Schools, clubs and hobbyists want a two-wheel aluminium robot chassis to build into line followers and small sumo robots. They add their own controller, motor driver, cells and sensors, and they keep rebuilding, so it needs plenty of places to fix things. It must drive straight, turn on the spot, and survive indoor use by children on tables, mats and hard floors.

It is a cheap product, sold as a kit. The maker is a light sheet-metal and plastics shop. Tools that pay back at this volume are acceptable, but hand work on each kit is not. The buyer assembles it with a screwdriver and a small spanner.

It must accept these neighbours:
- an Arduino Uno board on its standard M3 hole pattern
- a 9 g micro servo, body 23 × 12.2 mm
- Makeblock-type beams, 8 mm hole grid, M4 screws, front and rear
- a 2 × 2 AA cell holder, 58 × 31 × 30 mm, carried low
- a driver with 2-pin JST PH plugs, 1 A per motor

| Target | Value |
|---|---|
| Yearly volume | 20,000 kits |
| Length × width × height, at most | 190 × 140 × 75 mm |
| Mass without electronics, at most | 250 g |
| Payload, centred, its centre of mass up to 20 mm above its mounting face | 0.5 kg |
| Supply | 3 to 6 V |
| Top speed at 6 V, wheels running free | 0.4 m/s |
| Tilt without falling over, loaded | 20° |
| Ridge or mat edge to cross | 1.5 mm |
| Hand pressing a board on | 50 N |
| Sideways knock on a front corner | 30 N |
| Hitting a threshold at full speed, loaded | 50 N |

---

**What the brief asks of the machine**

I budget 200 g for the bare chassis. My piece-by-piece estimate is 214 g: frame 90, two gearmotors 61, wheels 33, ball 14, caster holder 4, small hardware 12. Loaded, that is 0.714 kg, or 7.0 N.

At 0.41 m/s it holds 0.06 J. A threshold that stops it in 2.4 mm, with the force rising evenly, gives the 50 N peak.

**Three points on the floor**

1. *Two driven wheels and a front ball.* Unequal wheel speeds steer it. A swivel castor would also carry the nose, but it swings round at each reversal and pushes the nose sideways, which a line follower can't afford. A ball has no trail.

2. *Axle at the rear, ball far forward.* The axle is 86.5 mm behind the front wall and the ball 10 mm behind it, a 76.5 mm base. The loaded centre of mass lies about 59 mm back and 60 mm up. It is 28 mm ahead of the axle, so the robot tips at about 25°.

3. *65 mm wheels.* At 120 rpm, π × 0.065 × 2 rev/s gives 0.41 m/s. A 45 mm wheel would give 0.28 m/s and leave the gearbox only 11 mm off the floor.

**Drive that leaves room for the cells**

4. *Right-angle TT gearmotors, bought complete.* The walls are 87 mm apart inside. With a 31 mm cell holder between them, in-line motors lying across would have 28 mm each, which only dearer micro gearmotors fit. A right-angle unit is 18.8 mm thick and its motor lies along the wall. Its shaft comes out on the wall's side only: a second end would stand 9 mm further in and leave the holder just 0.2 mm on each side.

5. *90:1 gearing.* The common 48:1 unit would run at 225 rpm, or 0.77 m/s, with about half the torque. The ball drags about 2.5 N × 0.2 and the tyres 4.5 N × 0.04, 0.7 N in all. Each wheel therefore needs 0.7 × 0.0325 / 2 = 0.011 N·m. The unit stalls at 0.13 N·m, and I use a quarter of that continuously, 0.033 N·m.

6. *Wheel straight on the gearbox shaft.* Separate axles would need bearings and couplings. Each tyre carries about 2.3 N, 12.5 mm outside the gearbox face. Whether the plain plastic bearings last is still to be tested, so I don't rate more payload.

7. *M3 × 25 motor screws.* Their tips stand 40 mm apart, 4.5 mm clear of the holder on each side. M3 × 30 tips would be 30 mm apart and foul it.

**One folded sheet**

8. *A tray, not a flat plate.* A plate above the motors would need two motor brackets and posts about 30 mm long for the caster. Folding the sides, front and rear down gives all of these from one blank. The deck is 51 mm above the floor. The walls are 31.5 mm deep and end 1.75 mm below the gearboxes, which shields them.

9. *5052-H32 aluminium, 1.5 mm.* It folds well at an inner radius of one thickness. A 2 mm sheet would add 30 g and use up nearly all the mass limit. M3 threads get three turns.

10. *Openings in the flat.* The deck carries the Uno pattern, a 13 × 24.6 mm servo opening, cable holes and slots. The outermost deck holes stay about one thickness off the bends, so they are pierced before folding. Board screws may stand 5.7 mm through the deck before they meet a gearbox.

11. *Ears and fins for beams.* The side walls run forward into round ears and rearward into slanted fins. Each ear has eight 4.2 mm holes on a 16 mm circle round an 8 mm bore, with 1.9 mm of metal between holes and to the edge. The fins' holes pair up 16 mm apart vertically. Along the slope their pitch is 8.7 mm, off the beams' grid, so a beam laid that way bolts through the slot between the rows.

**Wheels and caster**

12. *Polypropylene rim, pressed on.* A screw would need an open hub and one more part. The socket is 0.1 mm tight across the shaft's flats. At stall the flats bear about 7 MPa.

13. *Hollow rubber tyre.* Its beads are stretched 2% on the rim, so no glue is needed. It runs 3.5 mm from the wall, and 1.1 mm outboard of the 2.4 mm screw heads.

14. *Acetal holder with a 15 mm steel ball.* It bolts under the front flange. Two side fingers have lips that keep the ball in; the front and rear fingers take the knocks. The fingers end 2.2 mm above the floor.

**Leads**

15. Each motor has a red and a black 26 AWG lead to a keyed JST PH socket, tied to the can and open to the front. The driver's plugs drop through the 10 mm holes in the deck's front corners, since cells carried below cover the 12.5 mm centre hole.

**Making**

- Frame: pierced, tapped and blanked flat in a progressive die, then six bends, tumbling and blue anodising. The corners stay open, so nothing is welded.
- Rim: injection moulded, with two slides for the tyre's seat.
- Tyre: compression moulded between two tread halves round a core ring.
- Caster holder: injection moulded, with one slide for the lips.
- Bought: gearmotors, ball, M3 screws and nuts, ties, sockets with leads.

**Assembly**

1. The motors must arrive with leads soldered and sockets tied on, or the shop has hand work; the supplier must still agree to this.
2. Lay each gearmotor in from below, ahead of the rear flange, then slide it back and outward until its shaft and pip enter the wall.
3. Push two screws in from outside; tighten the nuts inside.
4. Screw on the caster holder, then snap in the ball.
5. Stretch the tyres over the rims.
6. Press the wheels on last, since they cover the motor screws. To change a motor, pull its wheel off first.

**Check against the brief**

- Volume: not shown; cavities and cycle times for 40,000 rims and tyres a year must be worked out.
- Size: met, 170.3 × 127 × 65 mm.
- Mass: met by estimate, 214 g, though 7% over my own budget.
- Payload 0.5 kg: torque is ample; wear of the shaft bearings is to be tested.
- Supply: met; 3 to 6 V, 1 A per motor at stall.
- Speed: not shown; 0.41 m/s running free is just 2% over, so the supplier must guarantee 118 rpm at 6 V. Loaded, expect about 9% less.
- Turn on the spot: met; ball drag takes 0.5 × 76.5 / 112 = 0.34 N of the 1 N that continuous torque gives each tyre.
- Drive straight: open; without encoders, the buyer's controller must trim the motors.
- Tilt: about 25° by estimate; to be tested.
- Ridge: the fingers clear 1.5 mm. The ball needs about 1.9 N to climb it, more than continuous torque leaves after drag, so the motors must briefly pull harder. To be tested.
- Hand press: to be tested. On the deck's centre line, openings leave 37 mm of sheet. Shared evenly, 50 N gives about 80 MPa. The 12.4 mm land behind the centre hole would yield if it carried everything alone, so its share must be worked out or the slot behind it shortened. The wheel shafts then take about 20 N each, also to be tested.
- Side knock: the ear's tip is the worst place. 30 N × 12 mm on the 7.6 mm of metal left across its bore gives 126 MPa, and 30 N × 30.2 mm on its 24 mm root gives 101 MPa. The front end of the side bend is to be tested.
- Threshold: plain bending in the finger is under 30 MPa, with a local peak of perhaps 37. The slotted front bend is the weak spot: 50 N × 42 mm on 36.8 mm of remaining width gives about 150 MPa, close to the sheet's minimum yield of about 160. A low threshold catches the front finger's tip, on a 47 mm arm: about 50 MPa in the finger and 170 in the bend, a miss. The middle relief slot must be closed, for about 125, then tested.
- Uno board: met; spacers must lift its USB plug over the tyre, 14 mm above the deck.
- Servo and cells: met, both low at once, with the cells behind the servo. The servo's opening and screw notches end 45 mm behind the front wall, and the 10.5 mm rear flange begins at 104.3 mm. That leaves 59.3 mm for the 58 mm holder; a 17 mm flange would leave 52.8 mm. A narrow strap through the deck slots on both sides holds the cells up.
- Beams: met at the ears, the front wall and the fins.
- Driver plugs: met.
- Children's use: a fall from a table must still be worked out and tested.
- Cost: not costed.

Other trade-offs: the rim's grip will relax as the plastic creeps and may need a screw, still to be worked out, M4 threads have only two turns and suit light fittings, the nuts are plain and must become self-locking, and only gear friction holds the robot when parked.

design.py (build123d, millimetres) builds the pieces and their assembly, and ends with product, the parts list, where each made piece names the folder of its shop programs. Its other words: bodies: what moves as one, the first standing still; joins: how the copies of a body hold; joints: a tree, each at 0 in the pose drawn; flexible: thin and springy; couples: gears, screws, belts and cables; rolls: how it runs on the floor; cables: drawn only; order: each copy with the way it comes from, and how far; show: about six seconds of the product at work; along: threaded on before the wire is fixed; in_place: wound, tied or threaded where it sits; carries: the load of its use; yearly: how many are made in a year; spec: the ratings, loads, sizes and flows of such a product; drives: what moves each axis; tools: tool points with their payload. Part 1 of 2:

FILE: design.py
import math

from build123d import *


# Stance: x runs across, y rearward from the front wall, z up from the floor
YEARLY = 20000
WHEEL_D = 65
AXLE_Y = 86.5
AXLE_Z = WHEEL_D / 2
AXLE_DROP = 18.5  # below the deck
DECK_Z = AXLE_Z + AXLE_DROP
TRACK = 112

# Frame: the deck's top is z = 0, and a drop is measured down from it
SHEET = 1.5
BEND_R = SHEET  # the least that 5052-H32 bears
OUTER_R = BEND_R + SHEET
FRAME_W = 90
DECK_L = 114.8  # with room for the rearmost holes
WALL_H = 31.5
DECK_HALF = FRAME_W / 2 - OUTER_R
WALL_IN = FRAME_W / 2 - SHEET
M3, M4 = 3, 4
M3_CLEAR = 3.4
GRID = 8  # Makeblock's hole grid
GRID_HOLE = 4.2  # clears M4
CORNER_R = 1

# Deck
SLOT_W = 3.6
CENTRE_HOLE, CENTRE_D = (0, 56), 12.5
CORNER_HOLES, CORNER_D = [(s * 35.2, 14.5) for s in (1, -1)], 10
MEDIUM_D = 6.5
MEDIUM_HOLES = [(-17.8, 23.5), (-17.8, 95.3), (5.6, 95.3), (12.5, 106.8)]
UNO_X, UNO_Y = 20.4, 108.7  # its first hole, a thickness off the rear bend
UNO_PATTERN = [(0, 0), (1.27, 48.26), (52.07, 5.08), (52.07, 33.02)]  # Arduino Uno R3 mounting holes, M3
UNO_HOLES = [(UNO_X - x, UNO_Y - y) for x, y in UNO_PATTERN]
FRONT_ROW_Y = 6.4  # its slots stand a thickness off the front bend
FRONT_SLOTS, FRONT_SLOT_L = [(s * 23.8, FRONT_ROW_Y) for s in (1, -1)], 18.4
FRONT_ROW_PITCH = 5
PAIRED_HOLES = [(12.5, 13.2), (18.8, 17.3)]  # on both sides, M3
BOARD_HOLES = [(-17.8, 31.5), (26.6, 43.3), (-24.3, 54.8), (5.5, 87.3), (-17.8, 87.3), *[(-38.8, y) for y in (33.6, 62, UNO_Y)]]  # M3
DECK_TAPS = [*UNO_HOLES, *BOARD_HOLES, *[(s * x, y) for x, y in PAIRED_HOLES for s in (1, -1)], *[(k * FRONT_ROW_PITCH, FRONT_ROW_Y) for k in (-1, 0, 1)]]
DECK_SLOTS = [  # x, y, length, angle
    *[(s * 30.5, 29.5, 13.5, 90) for s in (1, -1)],
    *[(x, 86.5, 23.6, 90) for x in (0, 17.4)],
    (24.5, 55, 23.6, 0),
    (-18.5, 55, 12, 90),
    (-17, 79.3, 9, 90),
]
SERVO_Y = 28.8  # opening for a 9 g micro servo
SERVO_W, SERVO_L = 13, 24.6
SERVO_NOTCH_L = 32.4
SERVO_LEAD = (5.5, 23.5)  # round bay for the servo's lead
ARROW_X, ARROW_TIP_Y = 33.5, 85.5
ARROW_L, ARROW_W = 14, 2.2
ARROW_HEAD_L, ARROW_HEAD_W = 3.6, 4.2

# Relief slots in the bends: from and to, along the bend
RELIEF_FROM = 36  # degrees into the bend
RELIEF_DROP = 4.3
FRONT_RELIEFS = [(-32, -15.2), (-6.8, 6.8), (15.2, 32)]
REAR_RELIEFS = [(-39.8, -33.8), (21.5, 31.3)]
RIGHT_RELIEFS = [(41.4, 64)]

# Side walls
STEP_Y = 2.5  # where ear and fin leave the wall, from the deck's ends
EAR_R = 12
EAR_Y = -15.7
EAR_DROP = WALL_H - EAR_R
EAR_BORE = 8
EAR_HOLES = 8
FIN_ANGLE = 23
FIN_END_Y = 142.6
FIN_HOLE_Y = 131  # middle of the slot and of both rows
FIN_DROP = 10.5
FIN_HALF = 12  # measured upright
FIN_R = 2.5
L_SLOT = [(14.6, 19), (14.6, 11.5), (27.6, 11.5)]  # y, drop
L_SLOT_W = 3.4
SHAFT_HOLE, PIP_HOLE = 12.5, 4.5  # behind the wheel
HOOK_HOLE = 8

# End walls and their flanges
FRONT_HALF = 42.7
FRONT_FLANGE = 16
FLANGE_R = 5
FACE_X, FACE_DROP = 3 * GRID, 8.8
FRONT_WALL_TAPS = [(s * GRID, -8) for s in (1, -1)]  # M4, in x and z
SLIT_X, SLIT_DROP = 15.8, 17
SLIT_L, SLIT_SAG, SLIT_W = 13.6, 1.2, 2
CASTER_Y = 10
CASTER_PITCH = 40
SPARE_X = 4 * GRID
REAR_HALF = 24
REAR_FLANGE = 10.5  # short, so that a 58 mm cell holder fits between it and the servo
REAR_WALL_TAPS = [(0, -7.5)]  # M4, in x and z
REAR_FLANGE_TAPS = [(s * GRID, 6.5) for s in (1, -1)]  # M4, in x and from the wall's outer face

# Tyre, drawn as moulded: its middle plane is z = 0
TYRE_W = 15
CROWN = 0.9
TYRE_WALL, SIDEWALL = 2, 1.8  # hollow inside
SHOULDER_R, HOLLOW_R = 0.5, 1
TYRE_GRIP = 0.5  # beads and lips alike are 2% under the rim's seat and flanges
LIP_SET = 0.2  # the lip lies this far behind the flange's face
BEAD_W, BEAD_H, BEAD_RISE = 2.2, 1.4, 2  # the bead, and its slope up to the sidewall
TREAD_BLOCKS = 28
TREAD_DEPTH = 0.7
TREAD_SLOPE = 9
RING_GROOVE_Z, RING_GROOVE_W = 2.8, 0.6
CENTRE_GROOVE_W, CENTRE_GROOVE_DEPTH = 0.8, 0.3
CROSS_GROOVE = [(1.1, 0.3), (1.1, 0.8), (2.6, 0.5), (8.5, 0.6), (8.5, -0.6), (2.6, -0.4)]  # across, along
BLOCK_GROOVE_Z, BLOCK_GROOVE_L, BLOCK_GROOVE_W = 4.3, 3.8, 0.7

# Rim: +z points away from the frame
RIM_D = 54
RIM_WALL = 1.1
FLANGE_T = 1.4
LEDGE_R, LEDGE_DEPTH = 25.8, 0.4  # the step in each flange's face
SEAT_R = 25.7  # under the tyre
DRAFT = 1
WEB_EDGE_Z, WEB_HUB_Z = 3, 3.8
CAP_D, CAP_Z = 14, 5.3
CAP_RING_D, CAP_RING_H = 7.5, 0.3
CAP_DIMPLE_D = 3
STEP_LEAN = 0.4  # of the cap's steps
RIM_BLEND = 0.5
RIB_W, RIB_H = 0.8, 1.6  # behind the web, between the dimples
HUB_D = 10
DIMPLES = 8
DIMPLE_AT = 15.5
DIMPLE_L, DIMPLE_W, DIMPLE_DEPTH = 12, 9, 3
DIMPLE_WALL = 0.9
DIMPLE_SHAPE = [(0, 1), (0.55, 0.82), (1, 0.4)]  # shares of its depth and of its mouth
SOCKET_DEPTH, SOCKET_TIGHT = 8, 0.1  # tight across the flats over its whole depth; the arcs only centre it, so that it goes on by hand
SOCKET_DRAFT = 0.5  # of the arcs, which have the shaft's size at half depth
SOCKET_CORE_D = 3  # beyond the shaft's stop
LEAD_IN = 0.5

# Caster: the holder's plate lies on z = 0 and its fingers point to +z
BALL_D = 15
BALL_PLAY = 0.1
BALL_Z = DECK_Z - WALL_H - BALL_D / 2
PLATE_L, PLATE_T = 50, 3
PLATE_END_R = 5.2
LOBE_R, LOBE_REACH = 10, 12.8
SCALLOP_AT, SCALLOP_R = (12, 11.5), 5.7
PLATE_BLEND, PLATE_EDGE_R = 2.5, 0.5
HEAD_SEAT_D, HEAD_SEAT_DEPTH = 6.2, 1.5
FINGERS = 4
FINGER_W = 4
FINGER_H = 17.3
FINGER_BLEND, FINGER_EDGE_R, FINGER_BACK_R = 0.8, 1.2, 0.6
FINGER_ROOT_R, FINGER_TIP_R = 11.3, 10.3
FINGER_LIP_R = 7.1  # the side fingers hold the ball; the front and rear ones take the knocks and have no lip
FINGER_MOUTH_R = 7.9
HEEL_AT, HEEL_R, HEEL_H, CROSS_R = 6.4, 2.5, 1.4, 2  # each finger sweeps down into a low rib, and the four ribs blend into a cross
CUP_D, CUP_BORE, CUP_DEPTH = 5.4, 2.4, 0.3  # the ball's seat
FINGER_CORE_D, FINGER_CORE_AT, FINGER_CORE_DEPTH = 1.6, 9.2, 2.2  # against sink, within the plate, depth

# TT gearmotor, to its standard sizes: the face on the wall is z = 0, the output shaft is the z axis, the motor lies at -x
BOX_L, BOX_W, BOX_T = 37, 22.5, 18.8
BOX_END = 11.2
BOX_FRONT = BOX_END - BOX_L
BOX_MID = BOX_T / 2
BOX_WALL = 1.4
BOX_R = 4
NECK_L, NECK_T = 11.4, 17
MOUNT_X, MOUNT_PITCH, MOUNT_HOLE, MOUNT_BOSS = -20.6, 17.5, 3.1, 4.9
PIP_X, PIP_D, PIP_H = -11, 4, 2
HOOK_X, HOOK_L, HOOK_W, HOOK_H = -30.3, 2, 3.6, 2.1
TAB_L, TAB_W, TAB_T, TAB_HOLE, TAB_HOLE_X = 5.8, 5.4, 3, 3, 14.3
SHAFT_D, SHAFT_FLATS, SHAFT_OUT = 5.4, 3.7, 9
COLLAR_D, COLLAR_OUT = 7.2, 0.8
SHAFT_BORE, SHAFT_BORE_DEPTH = 1.8, 7
STRAP_T, STRAP_W, STRAP_RING, STRAP_END = 0.8, 8, 13.4, -27.3
RUN = 0.1  # play of the plain bearings
CASE_SCREW_X, CASE_SCREW_Y, CASE_SCREW_D, CASE_SCREW_L = -23.2, 5.5, 2, 12
CASE_HEAD_D, CASE_HEAD_H = 3.8, 1.7
PEG_AT, PEG_D, PEG_H = 8.6, 1.6, 2

MODULE, PRESSURE_ANGLE, BACKLASH = 0.5, 20, 0.06
SHIFT = 0.4  # of the small pinions
PINION_TEETH, CROWN_TEETH = 8, 30
SMALL_TEETH, LARGE_TEETH = 9, 36  # second and last mesh
IDLER_TEETH, THIRD_TEETH = 18, 27
PIN_X = -MODULE * (SMALL_TEETH + LARGE_TEETH) / 2
PIN_D, PIN_L = 2, 17.6
OUTPUT_Z = (1.9, 4.4)  # from and to
THIRD_Z = (1.6, 4.8, 6.4, 8.2)  # pinion, wheel, hub
IDLER_Z = (4.5, 8.6, 10.6)  # pinion, wheel
CROWN_Z = (8.3, 12.2, 13.4, 17.2)  # pinion, disc, hub
CROWN_RING = (7.1, 8.2)  # radii of its teeth
CROWN_TOOTH = (0.92, 0.2, 1.05)  # root, tip, height
GEAR_HUB_D = 4
PINION_L = 4.5
THIRD_RATIO = -LARGE_TEETH / SMALL_TEETH
IDLER_RATIO = -THIRD_TEETH / IDLER_TEETH
CROWN_RATIO = -LARGE_TEETH / SMALL_TEETH
ROTOR_RATIO = CROWN_TEETH / PINION_TEETH

# Size 130 motor: the can's front is z = 0, its shaft points to +z and its terminals to +y
CAN_D, CAN_FLATS, CAN_L, CAN_WALL = 20.1, 15.1, 20.2, 0.6
NOSE_D, NOSE_H = 6.1, 1.6
END_CAP_L, END_CAP_WALL = 5, 1.2
MOTOR_L = CAN_L + END_CAP_L
TAIL_D, TAIL_H = 10, 2
CAN_TAB_W, CAN_TAB_L = 2.4, 2
AXIS_D, AXIS_OUT, AXIS_BACK = 2, 9, 27.8
BUSH_D, BUSH_L = 4.6, 1.8
MAGNET_BORE, MAGNET_ARC, MAGNET_L = 13.4, 88, 12
CORE_Z, CORE_L, CORE_D = -9.2, 9, 12.6
POLES, POLE_W, POLE_GAP, SHOE_T, CORE_HUB = 3, 1.8, 1.6, 1.1, 4.2
COIL_FROM, COIL_TO, COIL_T = 2.4, 4.5, 1.5
COMMUTATOR_D, COMMUTATOR_Z, COMMUTATOR_L, COMMUTATOR_SLIT = 3.6, -24.3, 8.1, 0.3
RISER_D, RISER_T = 6.5, 1  # where the coils meet the commutator
THRUST_D, THRUST_T = 3.6, 0.4
BRUSH_Z, BRUSH_W, BRUSH_T = -22.6, 1.8, 0.2
BRUSH_PRESS = 0.2  # the commutator bends each leaf back by this much
TERMINAL_X, TERMINAL_H, TERMINAL_EYE = 5.4, 2.4, 1
SPRING_Y, SPRING_L, SPRING_R, SPRING_W, SPRING_T = 5.6, 14, 3, 0.7, 0.4

# Screws, nuts, leads: each screw stands four pitches or more out of its nut
HEAD_D, HEAD_H = 5.6, 2.4  # ISO 7045 M3
NUT_AF, NUT_H = 5.5, 2.4  # ISO 4032 M3
MOTOR_SCREW_L, CASTER_SCREW_L = 25, 8  # the motor screws' tips stay clear of a 2 x 2 AA cell holder between the motors
LEAD_D, LEAD_BEND = 1, 3  # 26 AWG, UL 1061
TIE_W, TIE_T, TIE_Z = 2.5, 1, -16.5  # cable tie round can, leads and socket
TIE_HEAD_L, TIE_HEAD_W, TIE_HEAD_H = 5, 4.7, 3.6
PLUG_W, PLUG_T, PLUG_KEY, PLUG_PITCH = 5.8, 3.5, 2, 2  # the JST PHR-2 plug on the buyer's driver lead
JACK_W, JACK_T, JACK_L, JACK_DEPTH, JACK_PIN = 7.4, 5.2, 11, 4.8, 0.5  # the in-line socket that takes it

SIDES = (1, -1)  # left, right
UP = (Align.CENTER, Align.CENTER, Align.MIN)
DOWN = (Align.CENTER, Align.CENTER, Align.MAX)


def slope(degrees):
    return math.tan(math.radians(degrees))


def polar(radius, degrees):
    return radius * math.cos(math.radians(degrees)), radius * math.sin(math.radians(degrees))


def corners_near(sketch, *points):
    return [sketch.vertices().sort_by_distance((*p, 0))[0] for p in points]


# ---------------------------------------------------------------- frame


def deck_openings():
    """What is punched out of the deck, in x and y."""
    with BuildSketch() as openings:
        with Locations(CENTRE_HOLE):
            Circle(CENTRE_D / 2)
        with Locations(*MEDIUM_HOLES, SERVO_LEAD):
            Circle(MEDIUM_D / 2)
        with Locations(CORNER_HOLES):
            Circle(CORNER_D / 2)
        with Locations(FRONT_SLOTS):
            SlotOverall(FRONT_SLOT_L, SLOT_W)
        for x, y, length, angle in DECK_SLOTS:
            with Locations((x, y)):
                SlotOverall(length, SLOT_W, rotation=angle)
        with Locations((0, SERVO_Y)):
            Rectangle(SERVO_W, SERVO_L)
            SlotOverall(SERVO_NOTCH_L, SLOT_W, rotation=90)
        half = [(ARROW_HEAD_W / 2, ARROW_HEAD_L), (ARROW_W / 2, ARROW_HEAD_L), (ARROW_W / 2, ARROW_L)]
        with Locations([(s * ARROW_X, ARROW_TIP_Y) for s in SIDES]):
            Polygon((0, 0), *half, *[(-x, y) for x, y in reversed(half)], align=None)
    return openings.sketch


def fin_height(y):
    return -FIN_DROP + (y - FIN_HOLE_Y) * slope(FIN_ANGLE)


def side_wall(reliefs=()):
    """A side wall below its bend, with ear and fin, in y and z."""
    ear_top, fin_root = EAR_R - EAR_DROP, DECK_L - STEP_Y
    kink = FIN_HOLE_Y + (FIN_DROP + FIN_HALF - WALL_H) / slope(FIN_ANGLE)
    fin_tips = [(FIN_END_Y, fin_height(FIN_END_Y) + s * FIN_HALF) for s in (-1, 1)]
    steps = [(fin_root, fin_height(fin_root) + FIN_HALF), (STEP_Y, ear_top)]
    with BuildSketch() as wall:
        Polygon((EAR_Y, -WALL_H), (kink, -WALL_H), *fin_tips, steps[0], (DECK_L - OUTER_R, -OUTER_R), (OUTER_R, -OUTER_R), steps[1], (EAR_Y, ear_top), align=None)
        fillet(corners_near(wall, *fin_tips), FIN_R)
        fillet(corners_near(wall, *steps), CORNER_R)
        with Locations((EAR_Y, -EAR_DROP)):
            Circle(EAR_R)
            Circle(EAR_BORE / 2, mode=Mode.SUBTRACT)
            with PolarLocations(GRID, EAR_HOLES):
                Circle(GRID_HOLE / 2, mode=Mode.SUBTRACT)
        with Locations([(y, fin_height(y) + s * GRID) for y in (FIN_HOLE_Y - GRID, FIN_HOLE_Y, FIN_HOLE_Y + GRID) for s in (1, -1)]):
            Circle(GRID_HOLE / 2, mode=Mode.SUBTRACT)
        with Locations((FIN_HOLE_Y, -FIN_DROP)):
            SlotCenterToCenter(2 * GRID / math.cos(math.radians(FIN_ANGLE)), GRID_HOLE, rotation=FIN_ANGLE, mode=Mode.SUBTRACT)
        for (y0, d0), (y1, d1) in zip(L_SLOT, L_SLOT[1:]):
            SlotCenterPoint(((y0 + y1) / 2, -(d0 + d1) / 2), (y1, -d1), L_SLOT_W, mode=Mode.SUBTRACT)
        for x, z, d in [(0, 0, SHAFT_HOLE), (PIP_X, 0, PIP_HOLE), (HOOK_X, 0, HOOK_HOLE), *[(MOUNT_X, s * MOUNT_PITCH / 2, M3_CLEAR) for s in SIDES]]:
            with Locations((AXLE_Y + x, z - AXLE_DROP)):
                Circle(d / 2, mode=Mode.SUBTRACT)
        if reliefs:
            add(relief_notches(reliefs), mode=Mode.SUBTRACT)
    return wall.sketch


def relief_notches(reliefs):
    """Where the slots of a bend reach into the wall below it."""
    with BuildSketch() as notches:
        for start, end in reliefs:
            with Locations(((start + end) / 2, -RELIEF_DROP / 2)):
                Rectangle(end - start, RELIEF_DROP)
    return notches.sketch


def front_wall():
    """The front wall between its bends, in x and z."""
    half = [(FRONT_HALF, OUTER_R - WALL_H), (FRONT_HALF, EAR_R - EAR_DROP), (DECK_HALF, -OUTER_R)]
    with BuildSketch() as wall:
        Polygon(*half, *[(-x, z) for x, z in reversed(half)], align=None)
        with Locations([(s * FACE_X, -FACE_DROP - k * GRID) for s in SIDES for k in (0, 2)]):
            Circle(GRID_HOLE / 2, mode=Mode.SUBTRACT)
        for s in SIDES:
            x = s * SLIT_X
            slit = Edge.make_three_point_arc((x - SLIT_L / 2, -SLIT_DROP), (x, -SLIT_DROP - SLIT_SAG), (x + SLIT_L / 2, -SLIT_DROP))
            SlotArc(slit, SLIT_W, mode=Mode.SUBTRACT)
        add(relief_notches(FRONT_RELIEFS), mode=Mode.SUBTRACT)
    return wall.sketch


def rear_wall():
    """The tapered rear wall between its bends, in x and z."""
    half = [(REAR_HALF, OUTER_R - WALL_H), (DECK_HALF, -RELIEF_DROP - SHEET), (DECK_HALF, -OUTER_R)]
    with BuildSketch() as wall:
        Polygon(*half, *[(-x, z) for x, z in reversed(half)], align=None)
        add(relief_notches(REAR_RELIEFS), mode=Mode.SUBTRACT)
    return wall.sketch


def flange(half, reach):
    """An inward flange, in x and the distance from its wall's outer face."""
    with BuildSketch() as plate:
        with Locations((0, (reach + OUTER_R) / 2)):
            Rectangle(2 * half, reach - OUTER_R)
        fillet(plate.vertices().group_by(Axis.Y)[-1], FLANGE_R)
    return plate.sketch


def front_flange():
    with BuildSketch() as plate:
        add(flange(FRONT_HALF, FRONT_FLANGE))
        with Locations([(s * CASTER_PITCH / 2, CASTER_Y) for s in SIDES]):
            Circle(M3_CLEAR / 2, mode=Mode.SUBTRACT)
        with Locations([(s * SPARE_X, CASTER_Y) for s in SIDES]):
            Circle(GRID_HOLE / 2, mode=Mode.SUBTRACT)
    return plate.sketch


def bend(centre, start_way, end_way, along, span, reliefs=()):
    """A quarter bend about the line through centre, over span along it, less its relief slots."""
    axis = Axis(centre, Vector(start_way).cross(Vector(end_way)))
    plane = Plane(centre, x_dir=along, z_dir=Vector(along).cross(Vector(start_way)))
    edges = [span[0], *[e for relief in reliefs for e in relief], span[1]]
    with BuildPart() as corner:
        for runs, angle in (([span], RELIEF_FROM), (zip(edges[::2], edges[1::2]), 90)):
            with BuildSketch(plane):
                for start, end in runs:
                    with Locations(((start + end) / 2, BEND_R + SHEET / 2)):
                        Rectangle(end - start, SHEET)
            revolve(axis=axis, revolution_arc=angle)
    return corner.part


def make_frame():
    x_way, y_way, up, down = (1, 0, 0), (0, 1, 0), (0, 0, 1), (0, 0, -1)
    rear, low = DECK_L - OUTER_R, OUTER_R - WALL_H
    front_face, rear_face = Plane.XZ, Plane.XZ.offset(-DECK_L)
    rear_flange = Plane((0, DECK_L, -WALL_H), x_dir=x_way, z_dir=down)
    with BuildPart() as frame:
        with BuildSketch():
            with Locations((0, DECK_L / 2)):
                Rectangle(2 * DECK_HALF, DECK_L - 2 * OUTER_R)
            add(deck_openings(), mode=Mode.SUBTRACT)
        extrude(amount=SHEET, dir=down)
        for side, reliefs in zip(SIDES, ((), RIGHT_RELIEFS)):
            add(bend((side * DECK_HALF, 0, -OUTER_R), up, (side, 0, 0), y_way, (OUTER_R, rear), reliefs))
            extrude(Plane.YZ.offset(side * WALL_IN) * side_wall(reliefs), SHEET, dir=(side, 0, 0))
        add(bend((0, OUTER_R, -OUTER_R), up, (0, -1, 0), x_way, (-DECK_HALF, DECK_HALF), FRONT_RELIEFS))
        extrude(front_face * front_wall(), SHEET, dir=y_way)
        add(bend((0, OUTER_R, low), (0, -1, 0), down, x_way, (-FRONT_HALF, FRONT_HALF)))
        extrude(Plane.XY.offset(-WALL_H) * front_flange(), SHEET, dir=up)
        add(bend((0, rear, -OUTER_R), up, y_way, x_way, (-DECK_HALF, DECK_HALF), REAR_RELIEFS))
        extrude(rear_face * rear_wall(), SHEET, dir=(0, -1, 0))
        add(bend((0, rear, low), y_way, down, x_way, (-REAR_HALF, REAR_HALF)))
        extrude(rear_flange * flange(REAR_HALF, REAR_FLANGE), SHEET, dir=up)
        for face, taps, d in ((Plane.XY, DECK_TAPS, M3), (front_face, FRONT_WALL_TAPS, M4), (rear_face, REAR_WALL_TAPS, M4), (rear_flange, REAR_FLANGE_TAPS, M4)):
            with Locations(face), Locations(taps):
                Hole(d / 2, OUTER_R)
    return frame.part


# ---------------------------------------------------------------- wheel

TREAD_R = (CROWN**2 + (TYRE_W / 2) ** 2) / (2 * CROWN)


def tread_radius(z):
    return WHEEL_D / 2 - TREAD_R + math.sqrt(TREAD_R**2 - z**2)


def tyre_section():
    """The tyre's section in radius and z: a hollow shell whose beads sit behind the rim's flanges, and whose lips close round them."""
    side, bead, inner = TYRE_W / 2, TYRE_W / 2 - FLANGE_T, TYRE_W / 2 - SIDEWALL
    seat, lip = SEAT_R - TYRE_GRIP, RIM_D / 2 - TYRE_GRIP
    shoulder, hollow = (tread_radius(side), side), (tread_radius(inner) - TYRE_WALL, inner)
    bead_line = [(lip, bead), (seat, bead), (seat, bead - BEAD_W), (seat + BEAD_H, bead - BEAD_W), (seat + BEAD_H + BEAD_RISE, inner)]
    with BuildSketch() as section:
        with BuildLine():
            ThreePointArc(*[(tread_radius(z), z) for z in (-side, 0, side)])
            ThreePointArc(*[(tread_radius(z) - TYRE_WALL, z) for z in (-inner, 0, inner)])
            for s in SIDES:
                Polyline([(r, s * z) for r, z in [shoulder, (lip, side - LIP_SET), *bead_line, hollow]])
        make_face()
        for corners, radius in (([shoulder], SHOULDER_R), (bead_line, RIM_BLEND), ([hollow], HOLLOW_R)):
            fillet(corners_near(section, *[(r, s * z) for r, z in corners for s in SIDES]), radius)
    return section.sketch


def tread_grooves(side):
    """The cross groove and the U-shaped groove of one shoulder block."""
    pitch_angle = 360 / TREAD_BLOCKS
    floor = Plane((tread_radius(BLOCK_GROOVE_Z) - TREAD_DEPTH - 0.1, 0, side * BLOCK_GROOVE_Z), x_dir=(-slope(TREAD_SLOPE), 0, side), z_dir=(1, 0, side * slope(TREAD_SLOPE)))
    with BuildPart() as grooves:
        with BuildSketch(floor):
            Polygon(*[(z - BLOCK_GROOVE_Z, side * along) for z, along in CROSS_GROOVE[::-side]], align=None)
        extrude(amount=2 * TREAD_DEPTH + 1)
        with BuildSketch(Rot(Z=pitch_angle / 2) * floor.location):
            with Locations((TYRE_W / 4, 0)):
                RectangleRounded(TYRE_W / 2, BLOCK_GROOVE_L, BLOCK_GROOVE_W)
            with Locations((TYRE_W / 4 + BLOCK_GROOVE_W, 0)):
                Rectangle(TYRE_W / 2, BLOCK_GROOVE_L - 2 * BLOCK_GROOVE_W, mode=Mode.SUBTRACT)
        extrude(amount=2 * TREAD_DEPTH + 1)
    return grooves.part


def make_tyre():
    with BuildPart() as tyre:
        with BuildSketch(Plane.XZ):
            add(tyre_section())
            with Locations([(tread_radius(RING_GROOVE_Z), s * RING_GROOVE_Z) for s in SIDES]):
                Rectangle(2 * TREAD_DEPTH - 0.3, RING_GROOVE_W, mode=Mode.SUBTRACT)
            with Locations((WHEEL_D / 2, 0)):
                Rectangle(2 * CENTRE_GROOVE_DEPTH, CENTRE_GROOVE_W, mode=Mode.SUBTRACT)
        revolve(axis=Axis.Z)
        block = [groove for side in SIDES for groove in tread_grooves(side).solids()]
        with PolarLocations(0, TREAD_BLOCKS):
            add(block, mode=Mode.SUBTRACT)
    return tyre.part


def flatted(d, flats):
    """A round with two flats, which face y."""
    with BuildSketch() as outline:
        Circle(d / 2)
        Rectangle(d + 1, flats, mode=Mode.INTERSECT)
    return outline.sketch


BARREL_R = SEAT_R - RIM_WALL
WEB_SLOPE = (WEB_HUB_Z - WEB_EDGE_Z) / (BARREL_R - CAP_D / 2)
SOCKET_END_Z = WALL_IN + SHAFT_OUT - TRACK / 2
HUB_END_Z = SOCKET_END_Z - SOCKET_DEPTH


def web_height(radius):
    return WEB_HUB_Z - (radius - CAP_D / 2) * WEB_SLOPE


def dimple(grow, lift):
    """An oval bowl in the rim's web; grown by a wall it is the bulge behind it."""
    mouth = Plane((DIMPLE_AT, 0, web_height(DIMPLE_AT) + lift), x_dir=(1, 0, -WEB_SLOPE), z_dir=(WEB_SLOPE, 0, 1))
    length, width, depth = DIMPLE_L + 2 * grow, DIMPLE_W + 2 * grow, DIMPLE_DEPTH + grow + lift
    with BuildPart() as bowl:
        for down, size in DIMPLE_SHAPE:
            with BuildSketch(mouth.offset(-down * depth)):
                Ellipse(size * length / 2, size * width / 2)
        loft()
    return bowl.part


def rim_section():
    """The rim's section in radius and z: hub, dished web, flanged barrel and cap."""
    side, lean = TYRE_W / 2, slope(DRAFT)
    back, ring_z, ledge = WEB_EDGE_Z - RIM_WALL, CAP_Z + CAP_RING_H, side - LEDGE_DEPTH
    hub_root = (HUB_D / 2 + (web_height(HUB_D / 2) - HUB_END_Z) * lean, web_height(HUB_D / 2) - RIM_WALL)
    lip = [(LEDGE_R - STEP_LEAN, ledge), (LEDGE_R, side), (RIM_D / 2, side), (RIM_D / 2, side - FLANGE_T), (SEAT_R, side - FLANGE_T)]
    with BuildSketch() as section:
        Polygon(
            (0, HUB_END_Z), (HUB_D / 2, HUB_END_Z), hub_root, (BARREL_R, back), (BARREL_R + (ledge + back) * lean, -ledge),
            *[(r, -z) for r, z in lip], *reversed(lip),
            (BARREL_R + (ledge - WEB_EDGE_Z) * lean, ledge), (BARREL_R, WEB_EDGE_Z), (CAP_D / 2, WEB_HUB_Z), (CAP_D / 2 - STEP_LEAN, CAP_Z),
            (CAP_RING_D / 2, CAP_Z), (CAP_RING_D / 2 - STEP_LEAN, ring_z), (CAP_DIMPLE_D / 2, ring_z), (CAP_DIMPLE_D / 2 - STEP_LEAN, CAP_Z), (0, CAP_Z), align=None)
        fillet(corners_near(section, (BARREL_R, WEB_EDGE_Z)), RIM_WALL)
        bead_seat = [(r, s * z) for r, z in [*lip[-2:], (BARREL_R, ledge)] for s in SIDES]
        fillet(corners_near(section, hub_root, (BARREL_R, back), (HUB_D / 2, HUB_END_Z), (CAP_D / 2, WEB_HUB_Z), (CAP_D / 2 - STEP_LEAN, CAP_Z), *bead_seat), RIM_BLEND)
    return section.sketch


def web_rib():
    inner, outer = HUB_D / 2 - RIM_BLEND, BARREL_R + RIM_BLEND
    with BuildPart() as rib:
        with BuildSketch(Plane.XZ):
            Polygon(*[(r, web_height(r) - drop) for r, drop in ((inner, RIM_WALL + RIB_H), (outer, RIM_WALL + RIB_H), (outer, RIM_WALL / 2), (inner, RIM_WALL / 2))], align=None)
        extrude(amount=RIB_W / 2, both=True)
    return rib.part


def make_rim():
    with BuildPart() as rim:
        with BuildSketch(Plane.XZ):
            add(rim_section())
        revolve(axis=Axis.Z)
        with PolarLocations(0, DIMPLES, 180 / DIMPLES):
            add(web_rib())
        with PolarLocations(0, DIMPLES):
            add(dimple(DIMPLE_WALL, -RIM_WALL / 2))
            add(dimple(0, STEP_LEAN), mode=Mode.SUBTRACT)
        # Socket for the TT gearmotor's shaft, 5.4 with flats 3.7 apart: a press fit on flats without draft, behind a lead-in
        for z, flare in ((HUB_END_Z, 2 * LEAD_IN), (HUB_END_Z + LEAD_IN, 0), (SOCKET_END_Z, 0)):
            taper = 2 * (HUB_END_Z + SOCKET_DEPTH / 2 - z) * slope(SOCKET_DRAFT)
            with BuildSketch(Plane.XY.offset(z)):
                add(flatted(SHAFT_D + taper + flare, SHAFT_FLATS - SOCKET_TIGHT + flare))
        loft(ruled=True, mode=Mode.SUBTRACT)
        core_l = CAP_Z - RIM_WALL - SOCKET_END_Z
        with Locations((0, 0, SOCKET_END_Z)):
            Cone(SOCKET_CORE_D / 2, SOCKET_CORE_D / 2 - core_l * slope(DRAFT), core_l, align=UP, mode=Mode.SUBTRACT)
    return rim.part


# ---------------------------------------------------------------- caster

BALL_ROOM = BALL_D / 2 + BALL_PLAY
LIP_Z = BALL_Z + math.sqrt(BALL_ROOM**2 - FINGER_LIP_R**2)
SEAT_Z = BALL_Z - BALL_D / 2


def caster_plate():
    """A rounded diamond with a scallop in each side."""
    end_x, lobe_y = PLATE_L / 2 - PLATE_END_R, LOBE_REACH - LOBE_R
    flank = math.degrees(math.atan2(end_x, lobe_y) - math.asin((LOBE_R - PLATE_END_R) / math.hypot(end_x, lobe_y)))
    apex_x, apex_y = end_x + PLATE_END_R / math.cos(math.radians(flank)), lobe_y + LOBE_R / math.sin(math.radians(flank))
    with BuildSketch() as plate:
        Polygon((apex_x, 0), (0, apex_y), (-apex_x, 0), (0, -apex_y))
        fillet(corners_near(plate, (apex_x, 0), (-apex_x, 0)), PLATE_END_R)
        fillet(corners_near(plate, (0, apex_y), (0, -apex_y)), LOBE_R)
        with GridLocations(2 * SCALLOP_AT[0], 2 * SCALLOP_AT[1], 2, 2):
            Circle(SCALLOP_R, mode=Mode.SUBTRACT)
        fillet([v for edge in plate.edges().filter_by(GeomType.CIRCLE) if math.isclose(edge.radius, SCALLOP_R) for v in edge.vertices()], PLATE_BLEND)
    return plate.sketch


def finger_profile(lip):
    """A finger in radius and z: it rises from its heel to the ball's equator, follows the ball if it has a lip, then opens as a lead-in."""
    heel_z = PLATE_T + HEEL_H
    heel, equator, mouth = (HEEL_AT, heel_z), (BALL_ROOM, BALL_Z), (FINGER_MOUTH_R, FINGER_H)
    with BuildSketch() as profile:
        with BuildLine():
            TangentArc(equator, heel, tangent=(-slope(DRAFT), -1))
            Polyline(heel, (0, heel_z), (0, PLATE_T), (FINGER_ROOT_R, PLATE_T))
            ThreePointArc((FINGER_ROOT_R, PLATE_T), (FINGER_ROOT_R - 0.4, BALL_Z - 1), (FINGER_TIP_R, FINGER_H))
            Polyline((FINGER_TIP_R, FINGER_H), mouth, (FINGER_LIP_R, LIP_Z) if lip else equator)
            if lip:
                RadiusArc((FINGER_LIP_R, LIP_Z), equator, BALL_ROOM)
        make_face()
        fillet(corners_near(profile, (FINGER_TIP_R, FINGER_H)), FINGER_EDGE_R)
        fillet(corners_near(profile, heel), HEEL_R)
    return profile.sketch


def finger(lip):
    """One finger at +x, with draft on its flanks and a rounded back."""
    with BuildPart() as claw:
        extrude(Plane.XZ * finger_profile(lip), FINGER_W, both=True)
        with BuildSketch(Plane.YZ):
            Trapezoid(FINGER_W, FINGER_H + 1, 90 - DRAFT, align=(Align.CENTER, Align.MIN))
        extrude(amount=LOBE_REACH, mode=Mode.INTERSECT)
        back = [e for e in claw.edges() if e.center().X > FINGER_MOUTH_R + RUN and e.center().Z > PLATE_T + RUN and abs(e.center().Y) > FINGER_W / 4]
        fillet(back, FINGER_BACK_R)
    return claw.part


def make_caster_holder():
    with BuildPart() as holder:
        extrude(caster_plate(), PLATE_T)
        fillet(holder.faces().sort_by(Axis.Z)[-1].edges(), PLATE_EDGE_R)
        for lip, turn in ((True, 0), (False, 90)):
            with PolarLocations(0, FINGERS // 2, turn):
                add(finger(lip))
        crotches = [e for e in holder.edges() if PLATE_T + RUN < e.center().Z < PLATE_T + HEEL_H - RUN and math.hypot(e.center().X, e.center().Y) < FINGER_W]
        fillet(crotches, CROSS_R)
        plate_face = holder.faces().filter_by(Plane.XY).filter_by_position(Axis.Z, PLATE_T, PLATE_T).sort_by(SortBy.AREA)[-1]
        fillet([edge for wire in plate_face.inner_wires() for edge in wire.edges()], FINGER_BLEND)
        with Locations((0, 0, PLATE_T + HEEL_H)):
            Cone(CUP_D / 2, CUP_D / 2 - STEP_LEAN, SEAT_Z + CUP_DEPTH - PLATE_T - HEEL_H, align=UP)
        with BuildSketch(Plane.XZ):
            with Locations((0, BALL_Z)):
                Circle(BALL_D / 2)
            Rectangle(CUP_D, BALL_Z, align=(Align.MIN, Align.MIN), mode=Mode.INTERSECT)
        revolve(axis=Axis.Z, mode=Mode.SUBTRACT)
        Cone(CUP_BORE / 2 + 0.1, CUP_BORE / 2, BALL_Z, align=UP, mode=Mode.SUBTRACT)
        with PolarLocations(FINGER_CORE_AT, FINGERS):
            Cone(FINGER_CORE_D / 2, FINGER_CORE_D / 2 - 0.1, FINGER_CORE_DEPTH, align=UP, mode=Mode.SUBTRACT)
        with Locations([(s * CASTER_PITCH / 2, 0, PLATE_T) for s in SIDES]):
            CounterBoreHole(M3_CLEAR / 2, HEAD_SEAT_D / 2, HEAD_SEAT_DEPTH)
    return holder.part


def make_ball():
    with BuildPart() as ball:
        Sphere(BALL_D / 2)
    return ball.part


# ---------------------------------------------------------------- gearmotor, bought complete

CASE_SCREWS = [(CASE_SCREW_X, s * CASE_SCREW_Y) for s in SIDES]
MOUNTS = [(MOUNT_X, s * MOUNT_PITCH / 2) for s in SIDES]
PEGS = [(PEG_AT, s * PEG_AT) for s in SIDES]
MOTOR_SEAT = Plane((BOX_FRONT, 0, BOX_MID), x_dir=(0, 1, 0), z_dir=(1, 0, 0))


def gear_case():
    """Both halves of the case as one, before the seam parts them."""
    middle = ((BOX_END + BOX_FRONT) / 2, 0)
    with BuildPart() as case:
        with BuildSketch() as outline:
            with Locations(middle):
                Rectangle(BOX_L, BOX_W)
            fillet(outline.vertices().group_by(Axis.X)[-1], BOX_R)
        extrude(amount=BOX_T)
        fillet(case.edges().group_by(Axis.Z)[0] + case.edges().group_by(Axis.Z)[-1], 0.5)
        with BuildSketch(Plane.XY.offset(BOX_WALL)):
            with Locations(middle):
                RectangleRounded(BOX_L - 2 * BOX_WALL, BOX_W - 2 * BOX_WALL, BOX_R - BOX_WALL)
            with Locations(*MOUNTS, *CASE_SCREWS):
                Circle(MOUNT_BOSS / 2, mode=Mode.SUBTRACT)
            with Locations([(CASE_SCREW_X, s * MOUNT_PITCH / 2) for s in SIDES]):
                Rectangle(MOUNT_BOSS, MOUNT_BOSS, mode=Mode.SUBTRACT)
            with Locations(*PEGS):
                Circle(PEG_D, mode=Mode.SUBTRACT)
        extrude(amount=BOX_T - 2 * BOX_WALL, mode=Mode.SUBTRACT)
        extrude(MOTOR_SEAT * flatted(BOX_W - 0.2, NECK_T), -NECK_L)
        extrude(MOTOR_SEAT * flatted(CAN_D + RUN, CAN_FLATS + RUN), -NECK_L, mode=Mode.SUBTRACT)
        with Locations(MOTOR_SEAT):
            Cylinder((NOSE_D + RUN) / 2, NOSE_H + RUN, align=UP, mode=Mode.SUBTRACT)
        with Locations([(HOOK_X, 0, BOX_MID + s * (NECK_T + HOOK_H) / 2) for s in SIDES]):
            Box(HOOK_L, HOOK_W, HOOK_H)
        with BuildSketch(Plane.XY.offset(BOX_MID)):
            with Locations((BOX_END + TAB_L / 2 - 0.5, 0)):
                RectangleRounded(TAB_L + 1, TAB_W, 0.5)
            with Locations((TAB_HOLE_X, 0)):
                Circle(TAB_HOLE / 2, mode=Mode.SUBTRACT)
        extrude(amount=TAB_T / 2, both=True)
        with Locations(*MOUNTS):
            Cylinder(MOUNT_HOLE / 2, BOX_T, align=UP, mode=Mode.SUBTRACT)
        with Locations((PIN_X, 0, BOX_MID)):
            Cylinder(PIN_D / 2, PIN_L, mode=Mode.SUBTRACT)
    return case.part


def make_gearbox_base():
    with BuildPart() as base:
        add(gear_case())
        split(bisect_by=Plane.XY.offset(BOX_MID), keep=Keep.BOTTOM)
        with Locations((PIP_X, 0)):
            Cylinder(PIP_D / 2, PIP_H, align=DOWN)
        with Locations((0, 0, BOX_WALL)):
            Cylinder(COLLAR_D / 2 + 1, OUTPUT_Z[0] - BOX_WALL - RUN, align=UP)
        Cylinder((COLLAR_D + RUN) / 2, BOX_MID, align=UP, mode=Mode.SUBTRACT)
        with Locations([(*p, BOX_MID) for p in PEGS]):
            Cylinder(PEG_D / 2, PEG_H, align=UP)
        with Locations([(*p, BOX_MID) for p in CASE_SCREWS]):
            Cylinder(CASE_SCREW_D / 2, CASE_SCREW_L / 2, align=DOWN, mode=Mode.SUBTRACT)
    return base.part


def make_gearbox_lid():
    with BuildPart() as lid:
        add(gear_case())
        split(bisect_by=Plane.XY.offset(BOX_MID), keep=Keep.TOP)
        with BuildSketch(Plane.XY.offset(IDLER_Z[-1] + RUN)):  # keeps the idler in place, cut back for the crown gear
            Circle(COLLAR_D / 2 + 0.5)
            with Locations((PIN_X, 0)):
                Circle(CROWN_RING[1] + 1, mode=Mode.SUBTRACT)
        extrude(amount=BOX_T - BOX_WALL - IDLER_Z[-1])
        Cylinder((SHAFT_D + RUN) / 2, BOX_T, align=UP, mode=Mode.SUBTRACT)
        with Locations([(*p, BOX_MID) for p in PEGS]):
            Cylinder(PEG_D / 2, PEG_H + 0.5, align=UP, mode=Mode.SUBTRACT)
        with Locations([(*p, BOX_T) for p in CASE_SCREWS]):
            CounterBoreHole(CASE_SCREW_D / 2 + RUN, CASE_HEAD_D / 2 + RUN, CASE_HEAD_H)
    return lid.part


def make_strap():
    back = BOX_FRONT - MOTOR_L
    with BuildPart() as strap:
        with BuildSketch(Plane.XZ) as loop:
            with Locations(((back - STRAP_T + STRAP_END) / 2, BOX_MID)):
                Rectangle(STRAP_END - back + STRAP_T, NECK_T + 2 * STRAP_T)
            with Locations(((back + STRAP_END) / 2, BOX_MID)):
                Rectangle(STRAP_END - back, NECK_T, mode=Mode.SUBTRACT)
            fillet(loop.vertices().group_by(Axis.X)[0], 1.5)
            fillet(corners_near(loop, *[(back, BOX_MID + s * NECK_T / 2) for s in SIDES]), 1.5 - STRAP_T)
        extrude(amount=STRAP_W / 2, both=True)
        with Locations(MOTOR_SEAT.offset(-MOTOR_L)):
            Cylinder(STRAP_RING / 2, STRAP_T, align=DOWN)
            Cylinder((TAIL_D + RUN) / 2, STRAP_T, align=DOWN, mode=Mode.SUBTRACT)
        with Locations((HOOK_X - RUN, 0, BOX_MID)):
            Box(HOOK_L + 2 * RUN, HOOK_W + 2 * RUN, 2 * BOX_T, mode=Mode.SUBTRACT)
    return strap.part


def gear_outline(teeth, shift=0.0):
    """Involute teeth, each flank an arc through three of its points; one tooth points to -x."""
    pitch_r, alpha = MODULE * teeth / 2, math.radians(PRESSURE_ANGLE)
    base_r, root_r, tip_r = pitch_r * math.cos(alpha), pitch_r + MODULE * (shift - 1.2), pitch_r + MODULE * (shift + 0.9)
    thick = MODULE * (math.pi / 2 + 2 * shift * math.tan(alpha)) - BACKLASH / 2
    start_r = max(base_r, root_r)

    def flank(r, middle, side):
        a = math.acos(min(base_r / r, 1))
        return polar(r, middle + side * math.degrees(thick / (2 * pitch_r) + math.tan(alpha) - alpha - math.tan(a) + a))

    edges = []
    for k in range(teeth):
        middle, following = 180 + k * 360 / teeth, 180 + (k + 1) * 360 / teeth
        for side in SIDES:
            edges.append(Edge.make_three_point_arc(*[flank(r, middle, side) for r in (start_r, (start_r + tip_r) / 2, tip_r)]))
        gap = [flank(start_r, middle, 1), *([flank(root_r, middle, 1), flank(root_r, following, -1)] if root_r < base_r else []), flank(start_r, following, -1)]
        edges += [Edge.make_line(a, b) for a, b in [*zip(gap, gap[1:]), (flank(tip_r, middle, -1), flank(tip_r, middle, 1))]]
    outline = Face(Wire(edges))
    return outline if outline.normal_at().Z > 0 else -outline


def teeth_between(teeth, shift, start, end):
    extrude(Plane.XY.offset(start) * gear_outline(teeth, shift), end - start, dir=(0, 0, 1))


def make_output_shaft():
    with BuildPart() as shaft:
        with Locations((0, 0, -SHAFT_OUT)):  # ends flush with the lid, to leave room for the cells
            Cylinder(SHAFT_D / 2, SHAFT_OUT + BOX_T, align=UP)
        chamfer(shaft.edges().filter_by(GeomType.CIRCLE), 0.3)
        with Locations([(0, s * (SHAFT_FLATS + SHAFT_D) / 2, -SHAFT_OUT) for s in SIDES]):
            Box(2 * SHAFT_D, SHAFT_D, 2 * (SHAFT_OUT - COLLAR_OUT), mode=Mode.SUBTRACT)
        with Locations((0, 0, -COLLAR_OUT)):
            Cylinder(COLLAR_D / 2, COLLAR_OUT + OUTPUT_Z[0], align=UP)
        teeth_between(LARGE_TEETH, -SHIFT, *OUTPUT_Z)
        with Locations((0, 0, -SHAFT_OUT)):
            Cylinder(SHAFT_BORE / 2, 2 * SHAFT_BORE_DEPTH, mode=Mode.SUBTRACT)
    return shaft.part


def make_third_gear():
    with BuildPart() as gear:
        teeth_between(SMALL_TEETH, SHIFT, *THIRD_Z[:2])
        teeth_between(THIRD_TEETH, 0, *THIRD_Z[1:3])
        with Locations((0, 0, THIRD_Z[2])):
            Cylinder(GEAR_HUB_D / 2, THIRD_Z[3] - THIRD_Z[2], align=UP)
        Hole((PIN_D + RUN / 2) / 2)
    return gear.part


def make_idler_gear():
    with BuildPart() as gear:
        teeth_between(IDLER_TEETH, 0, *IDLER_Z[:2])
        teeth_between(LARGE_TEETH, -SHIFT, *IDLER_Z[1:])
        Hole((SHAFT_D + RUN) / 2)
    return gear.part

def make_crown_gear():
    root, tip, height = CROWN_TOOTH
    disc = CROWN_Z[1]
    with BuildPart() as tooth:
        with BuildSketch(Plane.YZ.offset(CROWN_RING[0])):
            Polygon((-root / 2, disc), (-tip / 2, disc - height), (tip / 2, disc - height), (root / 2, disc), align=None)
        extrude(amount=CROWN_RING[1] - CROWN_RING[0] - RUN)
    with BuildPart() as gear:
        teeth_between(SMALL_TEETH, SHIFT, *CROWN_Z[:2])
        with Locations((0, 0, disc)):
            Cylinder(CROWN_RING[1], CROWN_Z[2] - disc, align=UP)
            Cylinder(GEAR_HUB_D / 2, CROWN_Z[3] - disc, align=UP)
        with PolarLocations(0, CROWN_TEETH):
            add(tooth.part)
        Hole((PIN_D + RUN / 2) / 2)
    return gear.part


def make_gear_pin():
    with BuildPart() as pin:
        Cylinder(PIN_D / 2, PIN_L)
        chamfer(pin.edges().filter_by(GeomType.CIRCLE), 0.2)
    return pin.part


def make_pinion():
    with BuildPart() as pinion:
        with BuildSketch(Plane.XY.offset(AXIS_OUT - PINION_L)):
            add(gear_outline(PINION_TEETH, SHIFT), rotation=180 / PINION_TEETH)
            Circle(AXIS_D / 2 - 0.015, mode=Mode.SUBTRACT)
        extrude(amount=PINION_L)
    return pinion.part


def make_motor_can():
    with BuildPart() as can:
        extrude(flatted(CAN_D, CAN_FLATS), -CAN_L)
        fillet(can.faces().sort_by(Axis.Z)[-1].edges(), 0.9)
        with BuildSketch(Plane.XY.offset(-CAN_L)):  # two tabs hold the end cap
            Circle(CAN_D / 2)
            Rectangle(CAN_D + 1, CAN_TAB_W, mode=Mode.INTERSECT)
        extrude(amount=-CAN_TAB_L)
        extrude(Plane.XY.offset(-CAN_WALL) * flatted(CAN_D - 2 * CAN_WALL, CAN_FLATS - 2 * CAN_WALL), -MOTOR_L, mode=Mode.SUBTRACT)
        Cylinder(NOSE_D / 2, NOSE_H, align=UP)
        with Locations((0, 0, -CAN_WALL)):
            Cylinder(BUSH_D / 2, BUSH_L, align=UP, mode=Mode.SUBTRACT)
        Hole(AXIS_D / 2 + 0.3)
    return can.part


def make_end_cap():
    with BuildPart() as cap:
        extrude(Plane.XY.offset(-CAN_L) * flatted(CAN_D, CAN_FLATS), -END_CAP_L)
        fillet(cap.faces().sort_by(Axis.Z)[0].edges(), 1)
        extrude(Plane.XY.offset(-CAN_L) * flatted(CAN_D - 4 * END_CAP_WALL, CAN_FLATS - 2 * END_CAP_WALL), END_CAP_WALL - END_CAP_L, mode=Mode.SUBTRACT)
        with BuildSketch(Plane.XY.offset(-CAN_L)):  # grooves for the can's tabs
            Rectangle(CAN_D + 1, CAN_TAB_W)
            Circle(CAN_D / 2 - CAN_WALL, mode=Mode.SUBTRACT)
        extrude(amount=-END_CAP_L, mode=Mode.SUBTRACT)
        with Locations((0, 0, -MOTOR_L)):
            Cylinder(TAIL_D / 2, TAIL_H, align=DOWN)
        with Locations((0, 0, END_CAP_WALL - MOTOR_L)):
            Cylinder(BUSH_D / 2, END_CAP_WALL + BUSH_L - THRUST_T, align=DOWN, mode=Mode.SUBTRACT)
        Hole(AXIS_D / 2 + 0.3, AXIS_BACK)
        with Locations([(s * TERMINAL_X, CAN_FLATS / 2, BRUSH_Z) for s in SIDES]):
            Box(BRUSH_T, 4 * END_CAP_WALL, BRUSH_W, mode=Mode.SUBTRACT)
    return cap.part


def make_brush():
    """A leaf that bears on the commutator, and its solder terminal."""
    touch = COMMUTATOR_D / 2 + BRUSH_T / 2 - BRUSH_PRESS
    line = [(TERMINAL_X, CAN_FLATS / 2 + TERMINAL_H), (TERMINAL_X, CAN_FLATS / 2 - 2 * END_CAP_WALL), (touch, COMMUTATOR_D / 2), (touch, -COMMUTATOR_D / 2)]
    with BuildPart() as brush:
        with BuildSketch():
            Polygon(*[(x - BRUSH_T / 2, y) for x, y in line], *[(x + BRUSH_T / 2, y) for x, y in reversed(line)], align=None)
        extrude(amount=BRUSH_W / 2, both=True)
        with Locations((TERMINAL_X, CAN_FLATS / 2 + TERMINAL_H - TERMINAL_EYE)):
            Cylinder(TERMINAL_EYE / 2, 1, rotation=(0, 90, 0), mode=Mode.SUBTRACT)
    return brush.part


def ring(outer, bore, length):
    with BuildPart() as piece:
        Cylinder(outer / 2, length, align=UP)
        Hole(bore / 2)
    return piece.part


def make_rotor_bush():
    return ring(BUSH_D, AXIS_D + 0.04, BUSH_L)


def make_thrust_washer():
    return ring(THRUST_D, AXIS_D, THRUST_T - RUN)


def make_magnet():
    with BuildPart() as magnet:
        with BuildSketch(Plane.XZ):
            with Locations((MAGNET_BORE / 2, CORE_Z)):
                Rectangle((CAN_D - MAGNET_BORE) / 2 - CAN_WALL, MAGNET_L, align=(Align.MIN, Align.CENTER))
        revolve(axis=Axis.Z, revolution_arc=MAGNET_ARC)
    return magnet.part


def make_magnet_spring():
    """A U whose legs wedge the magnets apart."""
    half = SPRING_Y / slope(MAGNET_ARC / 2)
    with BuildPart() as spring:
        with BuildSketch(Plane.XZ.offset(-SPRING_Y)):
            with Locations((0, CORE_Z)):
                RectangleRounded(2 * half, SPRING_L, SPRING_R)
                RectangleRounded(2 * (half - SPRING_W), SPRING_L - 2 * SPRING_W, SPRING_R - SPRING_W, mode=Mode.SUBTRACT)
            with Locations((0, CORE_Z + SPRING_L / 2)):
                Rectangle(CAN_D, 2 * SPRING_R, mode=Mode.SUBTRACT)
        extrude(amount=-SPRING_T)
    return spring.part


def make_rotor_shaft():
    with BuildPart() as shaft:
        with Locations((0, 0, -AXIS_BACK)):
            Cylinder(AXIS_D / 2, AXIS_BACK + AXIS_OUT, align=UP)
        chamfer(shaft.edges().filter_by(GeomType.CIRCLE), 0.2)
    return shaft.part


def make_rotor_core():
    with BuildPart() as core:
        with BuildSketch(Plane.XY.offset(CORE_Z)):
            Circle(CORE_D / 2)
            Circle(CORE_D / 2 - SHOE_T, mode=Mode.SUBTRACT)
            with PolarLocations(CORE_D / 2, POLES, 180):
                Rectangle(4 * SHOE_T, POLE_GAP, mode=Mode.SUBTRACT)
            with PolarLocations(0, POLES):
                Rectangle((CORE_D - SHOE_T) / 2, POLE_W, align=(Align.MIN, Align.CENTER))
            Circle(CORE_HUB / 2)
            Circle(AXIS_D / 2 - 0.01, mode=Mode.SUBTRACT)
        extrude(amount=CORE_L / 2, both=True)
    return core.part


def make_rotor_coil():
    with BuildPart() as coil:
        with BuildSketch(Plane.YZ.offset(COIL_FROM)):
            with Locations((0, CORE_Z)):
                RectangleRounded(POLE_W + 2 * COIL_T, CORE_L + 2 * COIL_T, COIL_T)
                Rectangle(POLE_W, CORE_L, mode=Mode.SUBTRACT)
        extrude(amount=COIL_TO - COIL_FROM)
    return coil.part


def make_commutator():
    with BuildPart() as commutator:
        with Locations((0, 0, COMMUTATOR_Z)):
            Cylinder(COMMUTATOR_D / 2, COMMUTATOR_L, align=UP)
            with PolarLocations(COMMUTATOR_D / 2, POLES):  # a slit in line with each pole, since the brushes lie on the magnets' axis
                Box(2 * COMMUTATOR_SLIT, COMMUTATOR_SLIT, COMMUTATOR_L, align=UP, mode=Mode.SUBTRACT)
        with Locations((0, 0, COMMUTATOR_Z + COMMUTATOR_L)):
            Cylinder(RISER_D / 2, RISER_T, align=UP)
        Cylinder(AXIS_D / 2 - 0.01, 2 * MOTOR_L, mode=Mode.SUBTRACT)
    return commutator.part


# ---------------------------------------------------------------- standard parts


def pan_screw(d, length, head_d, head_h, point):
    with BuildPart() as screw:
        Cylinder(head_d / 2, head_h, align=UP)
        fillet(screw.edges().group_by(Axis.Z)[-1], head_h / 2)
        Cylinder(d / 2, length, align=DOWN)
        chamfer(screw.edges().group_by(Axis.Z)[0], point)
        for turn in (0, 90):  # cross recess
            with BuildSketch(Plane.XZ.rotated((0, 0, turn))):
                Polygon((-d / 2, head_h), (-d / 6, head_h / 3), (d / 6, head_h / 3), (d / 2, head_h), align=None)
            extrude(amount=d / 9, both=True, mode=Mode.SUBTRACT)
    return screw.part


def make_motor_screw():
    return pan_screw(M3, MOTOR_SCREW_L, HEAD_D, HEAD_H, 0.35)


def make_caster_screw():
    return pan_screw(M3, CASTER_SCREW_L, HEAD_D, HEAD_H, 0.35)


def make_case_screw():
    return pan_screw(CASE_SCREW_D, CASE_SCREW_L, CASE_HEAD_D, CASE_HEAD_H, 0.7)


def make_nut():
    with BuildPart() as nut:
        Cylinder(NUT_AF / math.sqrt(3), NUT_H, align=UP)
        chamfer(nut.edges().filter_by(GeomType.CIRCLE), 0.4)
        with BuildSketch():
            RegularPolygon(NUT_AF / 2, 6, major_radius=False)
        extrude(amount=NUT_H, mode=Mode.INTERSECT)
        Hole(M3 / 2)
    return nut.part


STRAP_FACE = NECK_T / 2 + STRAP_T  # from the motor's axis


def make_lead_socket():
    """JST PH in-line socket, lying on y = 0: the leads enter at +z, and the keyed mouth with its two pins opens to -z."""
    with BuildPart() as socket:
        Box(JACK_W, JACK_T, JACK_L, align=(Align.CENTER, Align.MIN, Align.CENTER))
        with BuildSketch(Plane.XY.offset(-JACK_L / 2)):
            with Locations((0, JACK_T / 2)):
                Rectangle(PLUG_W + RUN, PLUG_T + RUN)
                Rectangle(PLUG_KEY + RUN, JACK_T / 2, align=(Align.CENTER, Align.MIN))
                with GridLocations(PLUG_PITCH, 0, 2, 1):
                    Rectangle(JACK_PIN, JACK_PIN, mode=Mode.SUBTRACT)
        extrude(amount=JACK_DEPTH, mode=Mode.SUBTRACT)
    return socket.part


def make_cable_tie():
    """Drawn shut round the can: at +y it passes over both leads and the socket, at -y under the motor's strap. Its head is at +x."""
    corner = math.sqrt(CAN_D**2 - CAN_FLATS**2) / 2
    half = [(corner, CAN_FLATS / 2), (JACK_W / 2, STRAP_FACE + JACK_T)]
    with BuildSketch() as bundle:
        add(flatted(CAN_D, CAN_FLATS))
        Polygon(*half, *[(-x, y) for x, y in reversed(half)], align=None)
    with BuildPart() as tie:
        with BuildSketch():
            offset(bundle.sketch, TIE_T)
            add(bundle.sketch, mode=Mode.SUBTRACT)
        extrude(amount=TIE_W / 2, both=True)
        with Locations(Plane.YZ.offset(CAN_D / 2)):
            Box(TIE_HEAD_L, TIE_HEAD_W, TIE_HEAD_H, align=UP)
            fillet(tie.edges(Select.LAST).filter_by(Axis.X).filter_by(lambda e: e.length > TIE_HEAD_H - RUN), TIE_T / 2)
    return tie.part


# ---------------------------------------------------------------- places


def gearbox_at(side):
    return Plane((side * WALL_IN, AXLE_Y, AXLE_Z), x_dir=(0, 1, 0), z_dir=(-side, 0, 0)).location


def motor_at(side):
    return gearbox_at(side) * MOTOR_SEAT.location


def wheel_at(side):
    return gearbox_at(side) * Pos(Z=WALL_IN - TRACK / 2) * Rot(X=180)


CASTER_AT = Pos(0, CASTER_Y, DECK_Z - WALL_H) * Rot(X=180)
FLANGE_TOP = DECK_Z - WALL_H + SHEET

if __name__ == "__main__":
    rim, tyre, nut, socket, tie = make_rim(), make_tyre(), make_nut(), make_lead_socket(), make_cable_tie()
    motor_screw, caster_screw, case_screw = make_motor_screw(), make_caster_screw(), make_case_screw()
    base, lid, strap, pin = make_gearbox_base(), make_gearbox_lid(), make_strap(), make_gear_pin()
    output, third, idler, crown, pinion = make_output_shaft(), make_third_gear(), make_idler_gear(), make_crown_gear(), make_pinion()
    can, end_cap, brush, bush, magnet, spring = make_motor_can(), make_end_cap(), make_brush(), make_rotor_bush(), make_magnet(), make_magnet_spring()
    rotor_shaft, core, coil, commutator, washer = make_rotor_shaft(), make_rotor_core(), make_rotor_coil(), make_commutator(), make_thrust_washer()
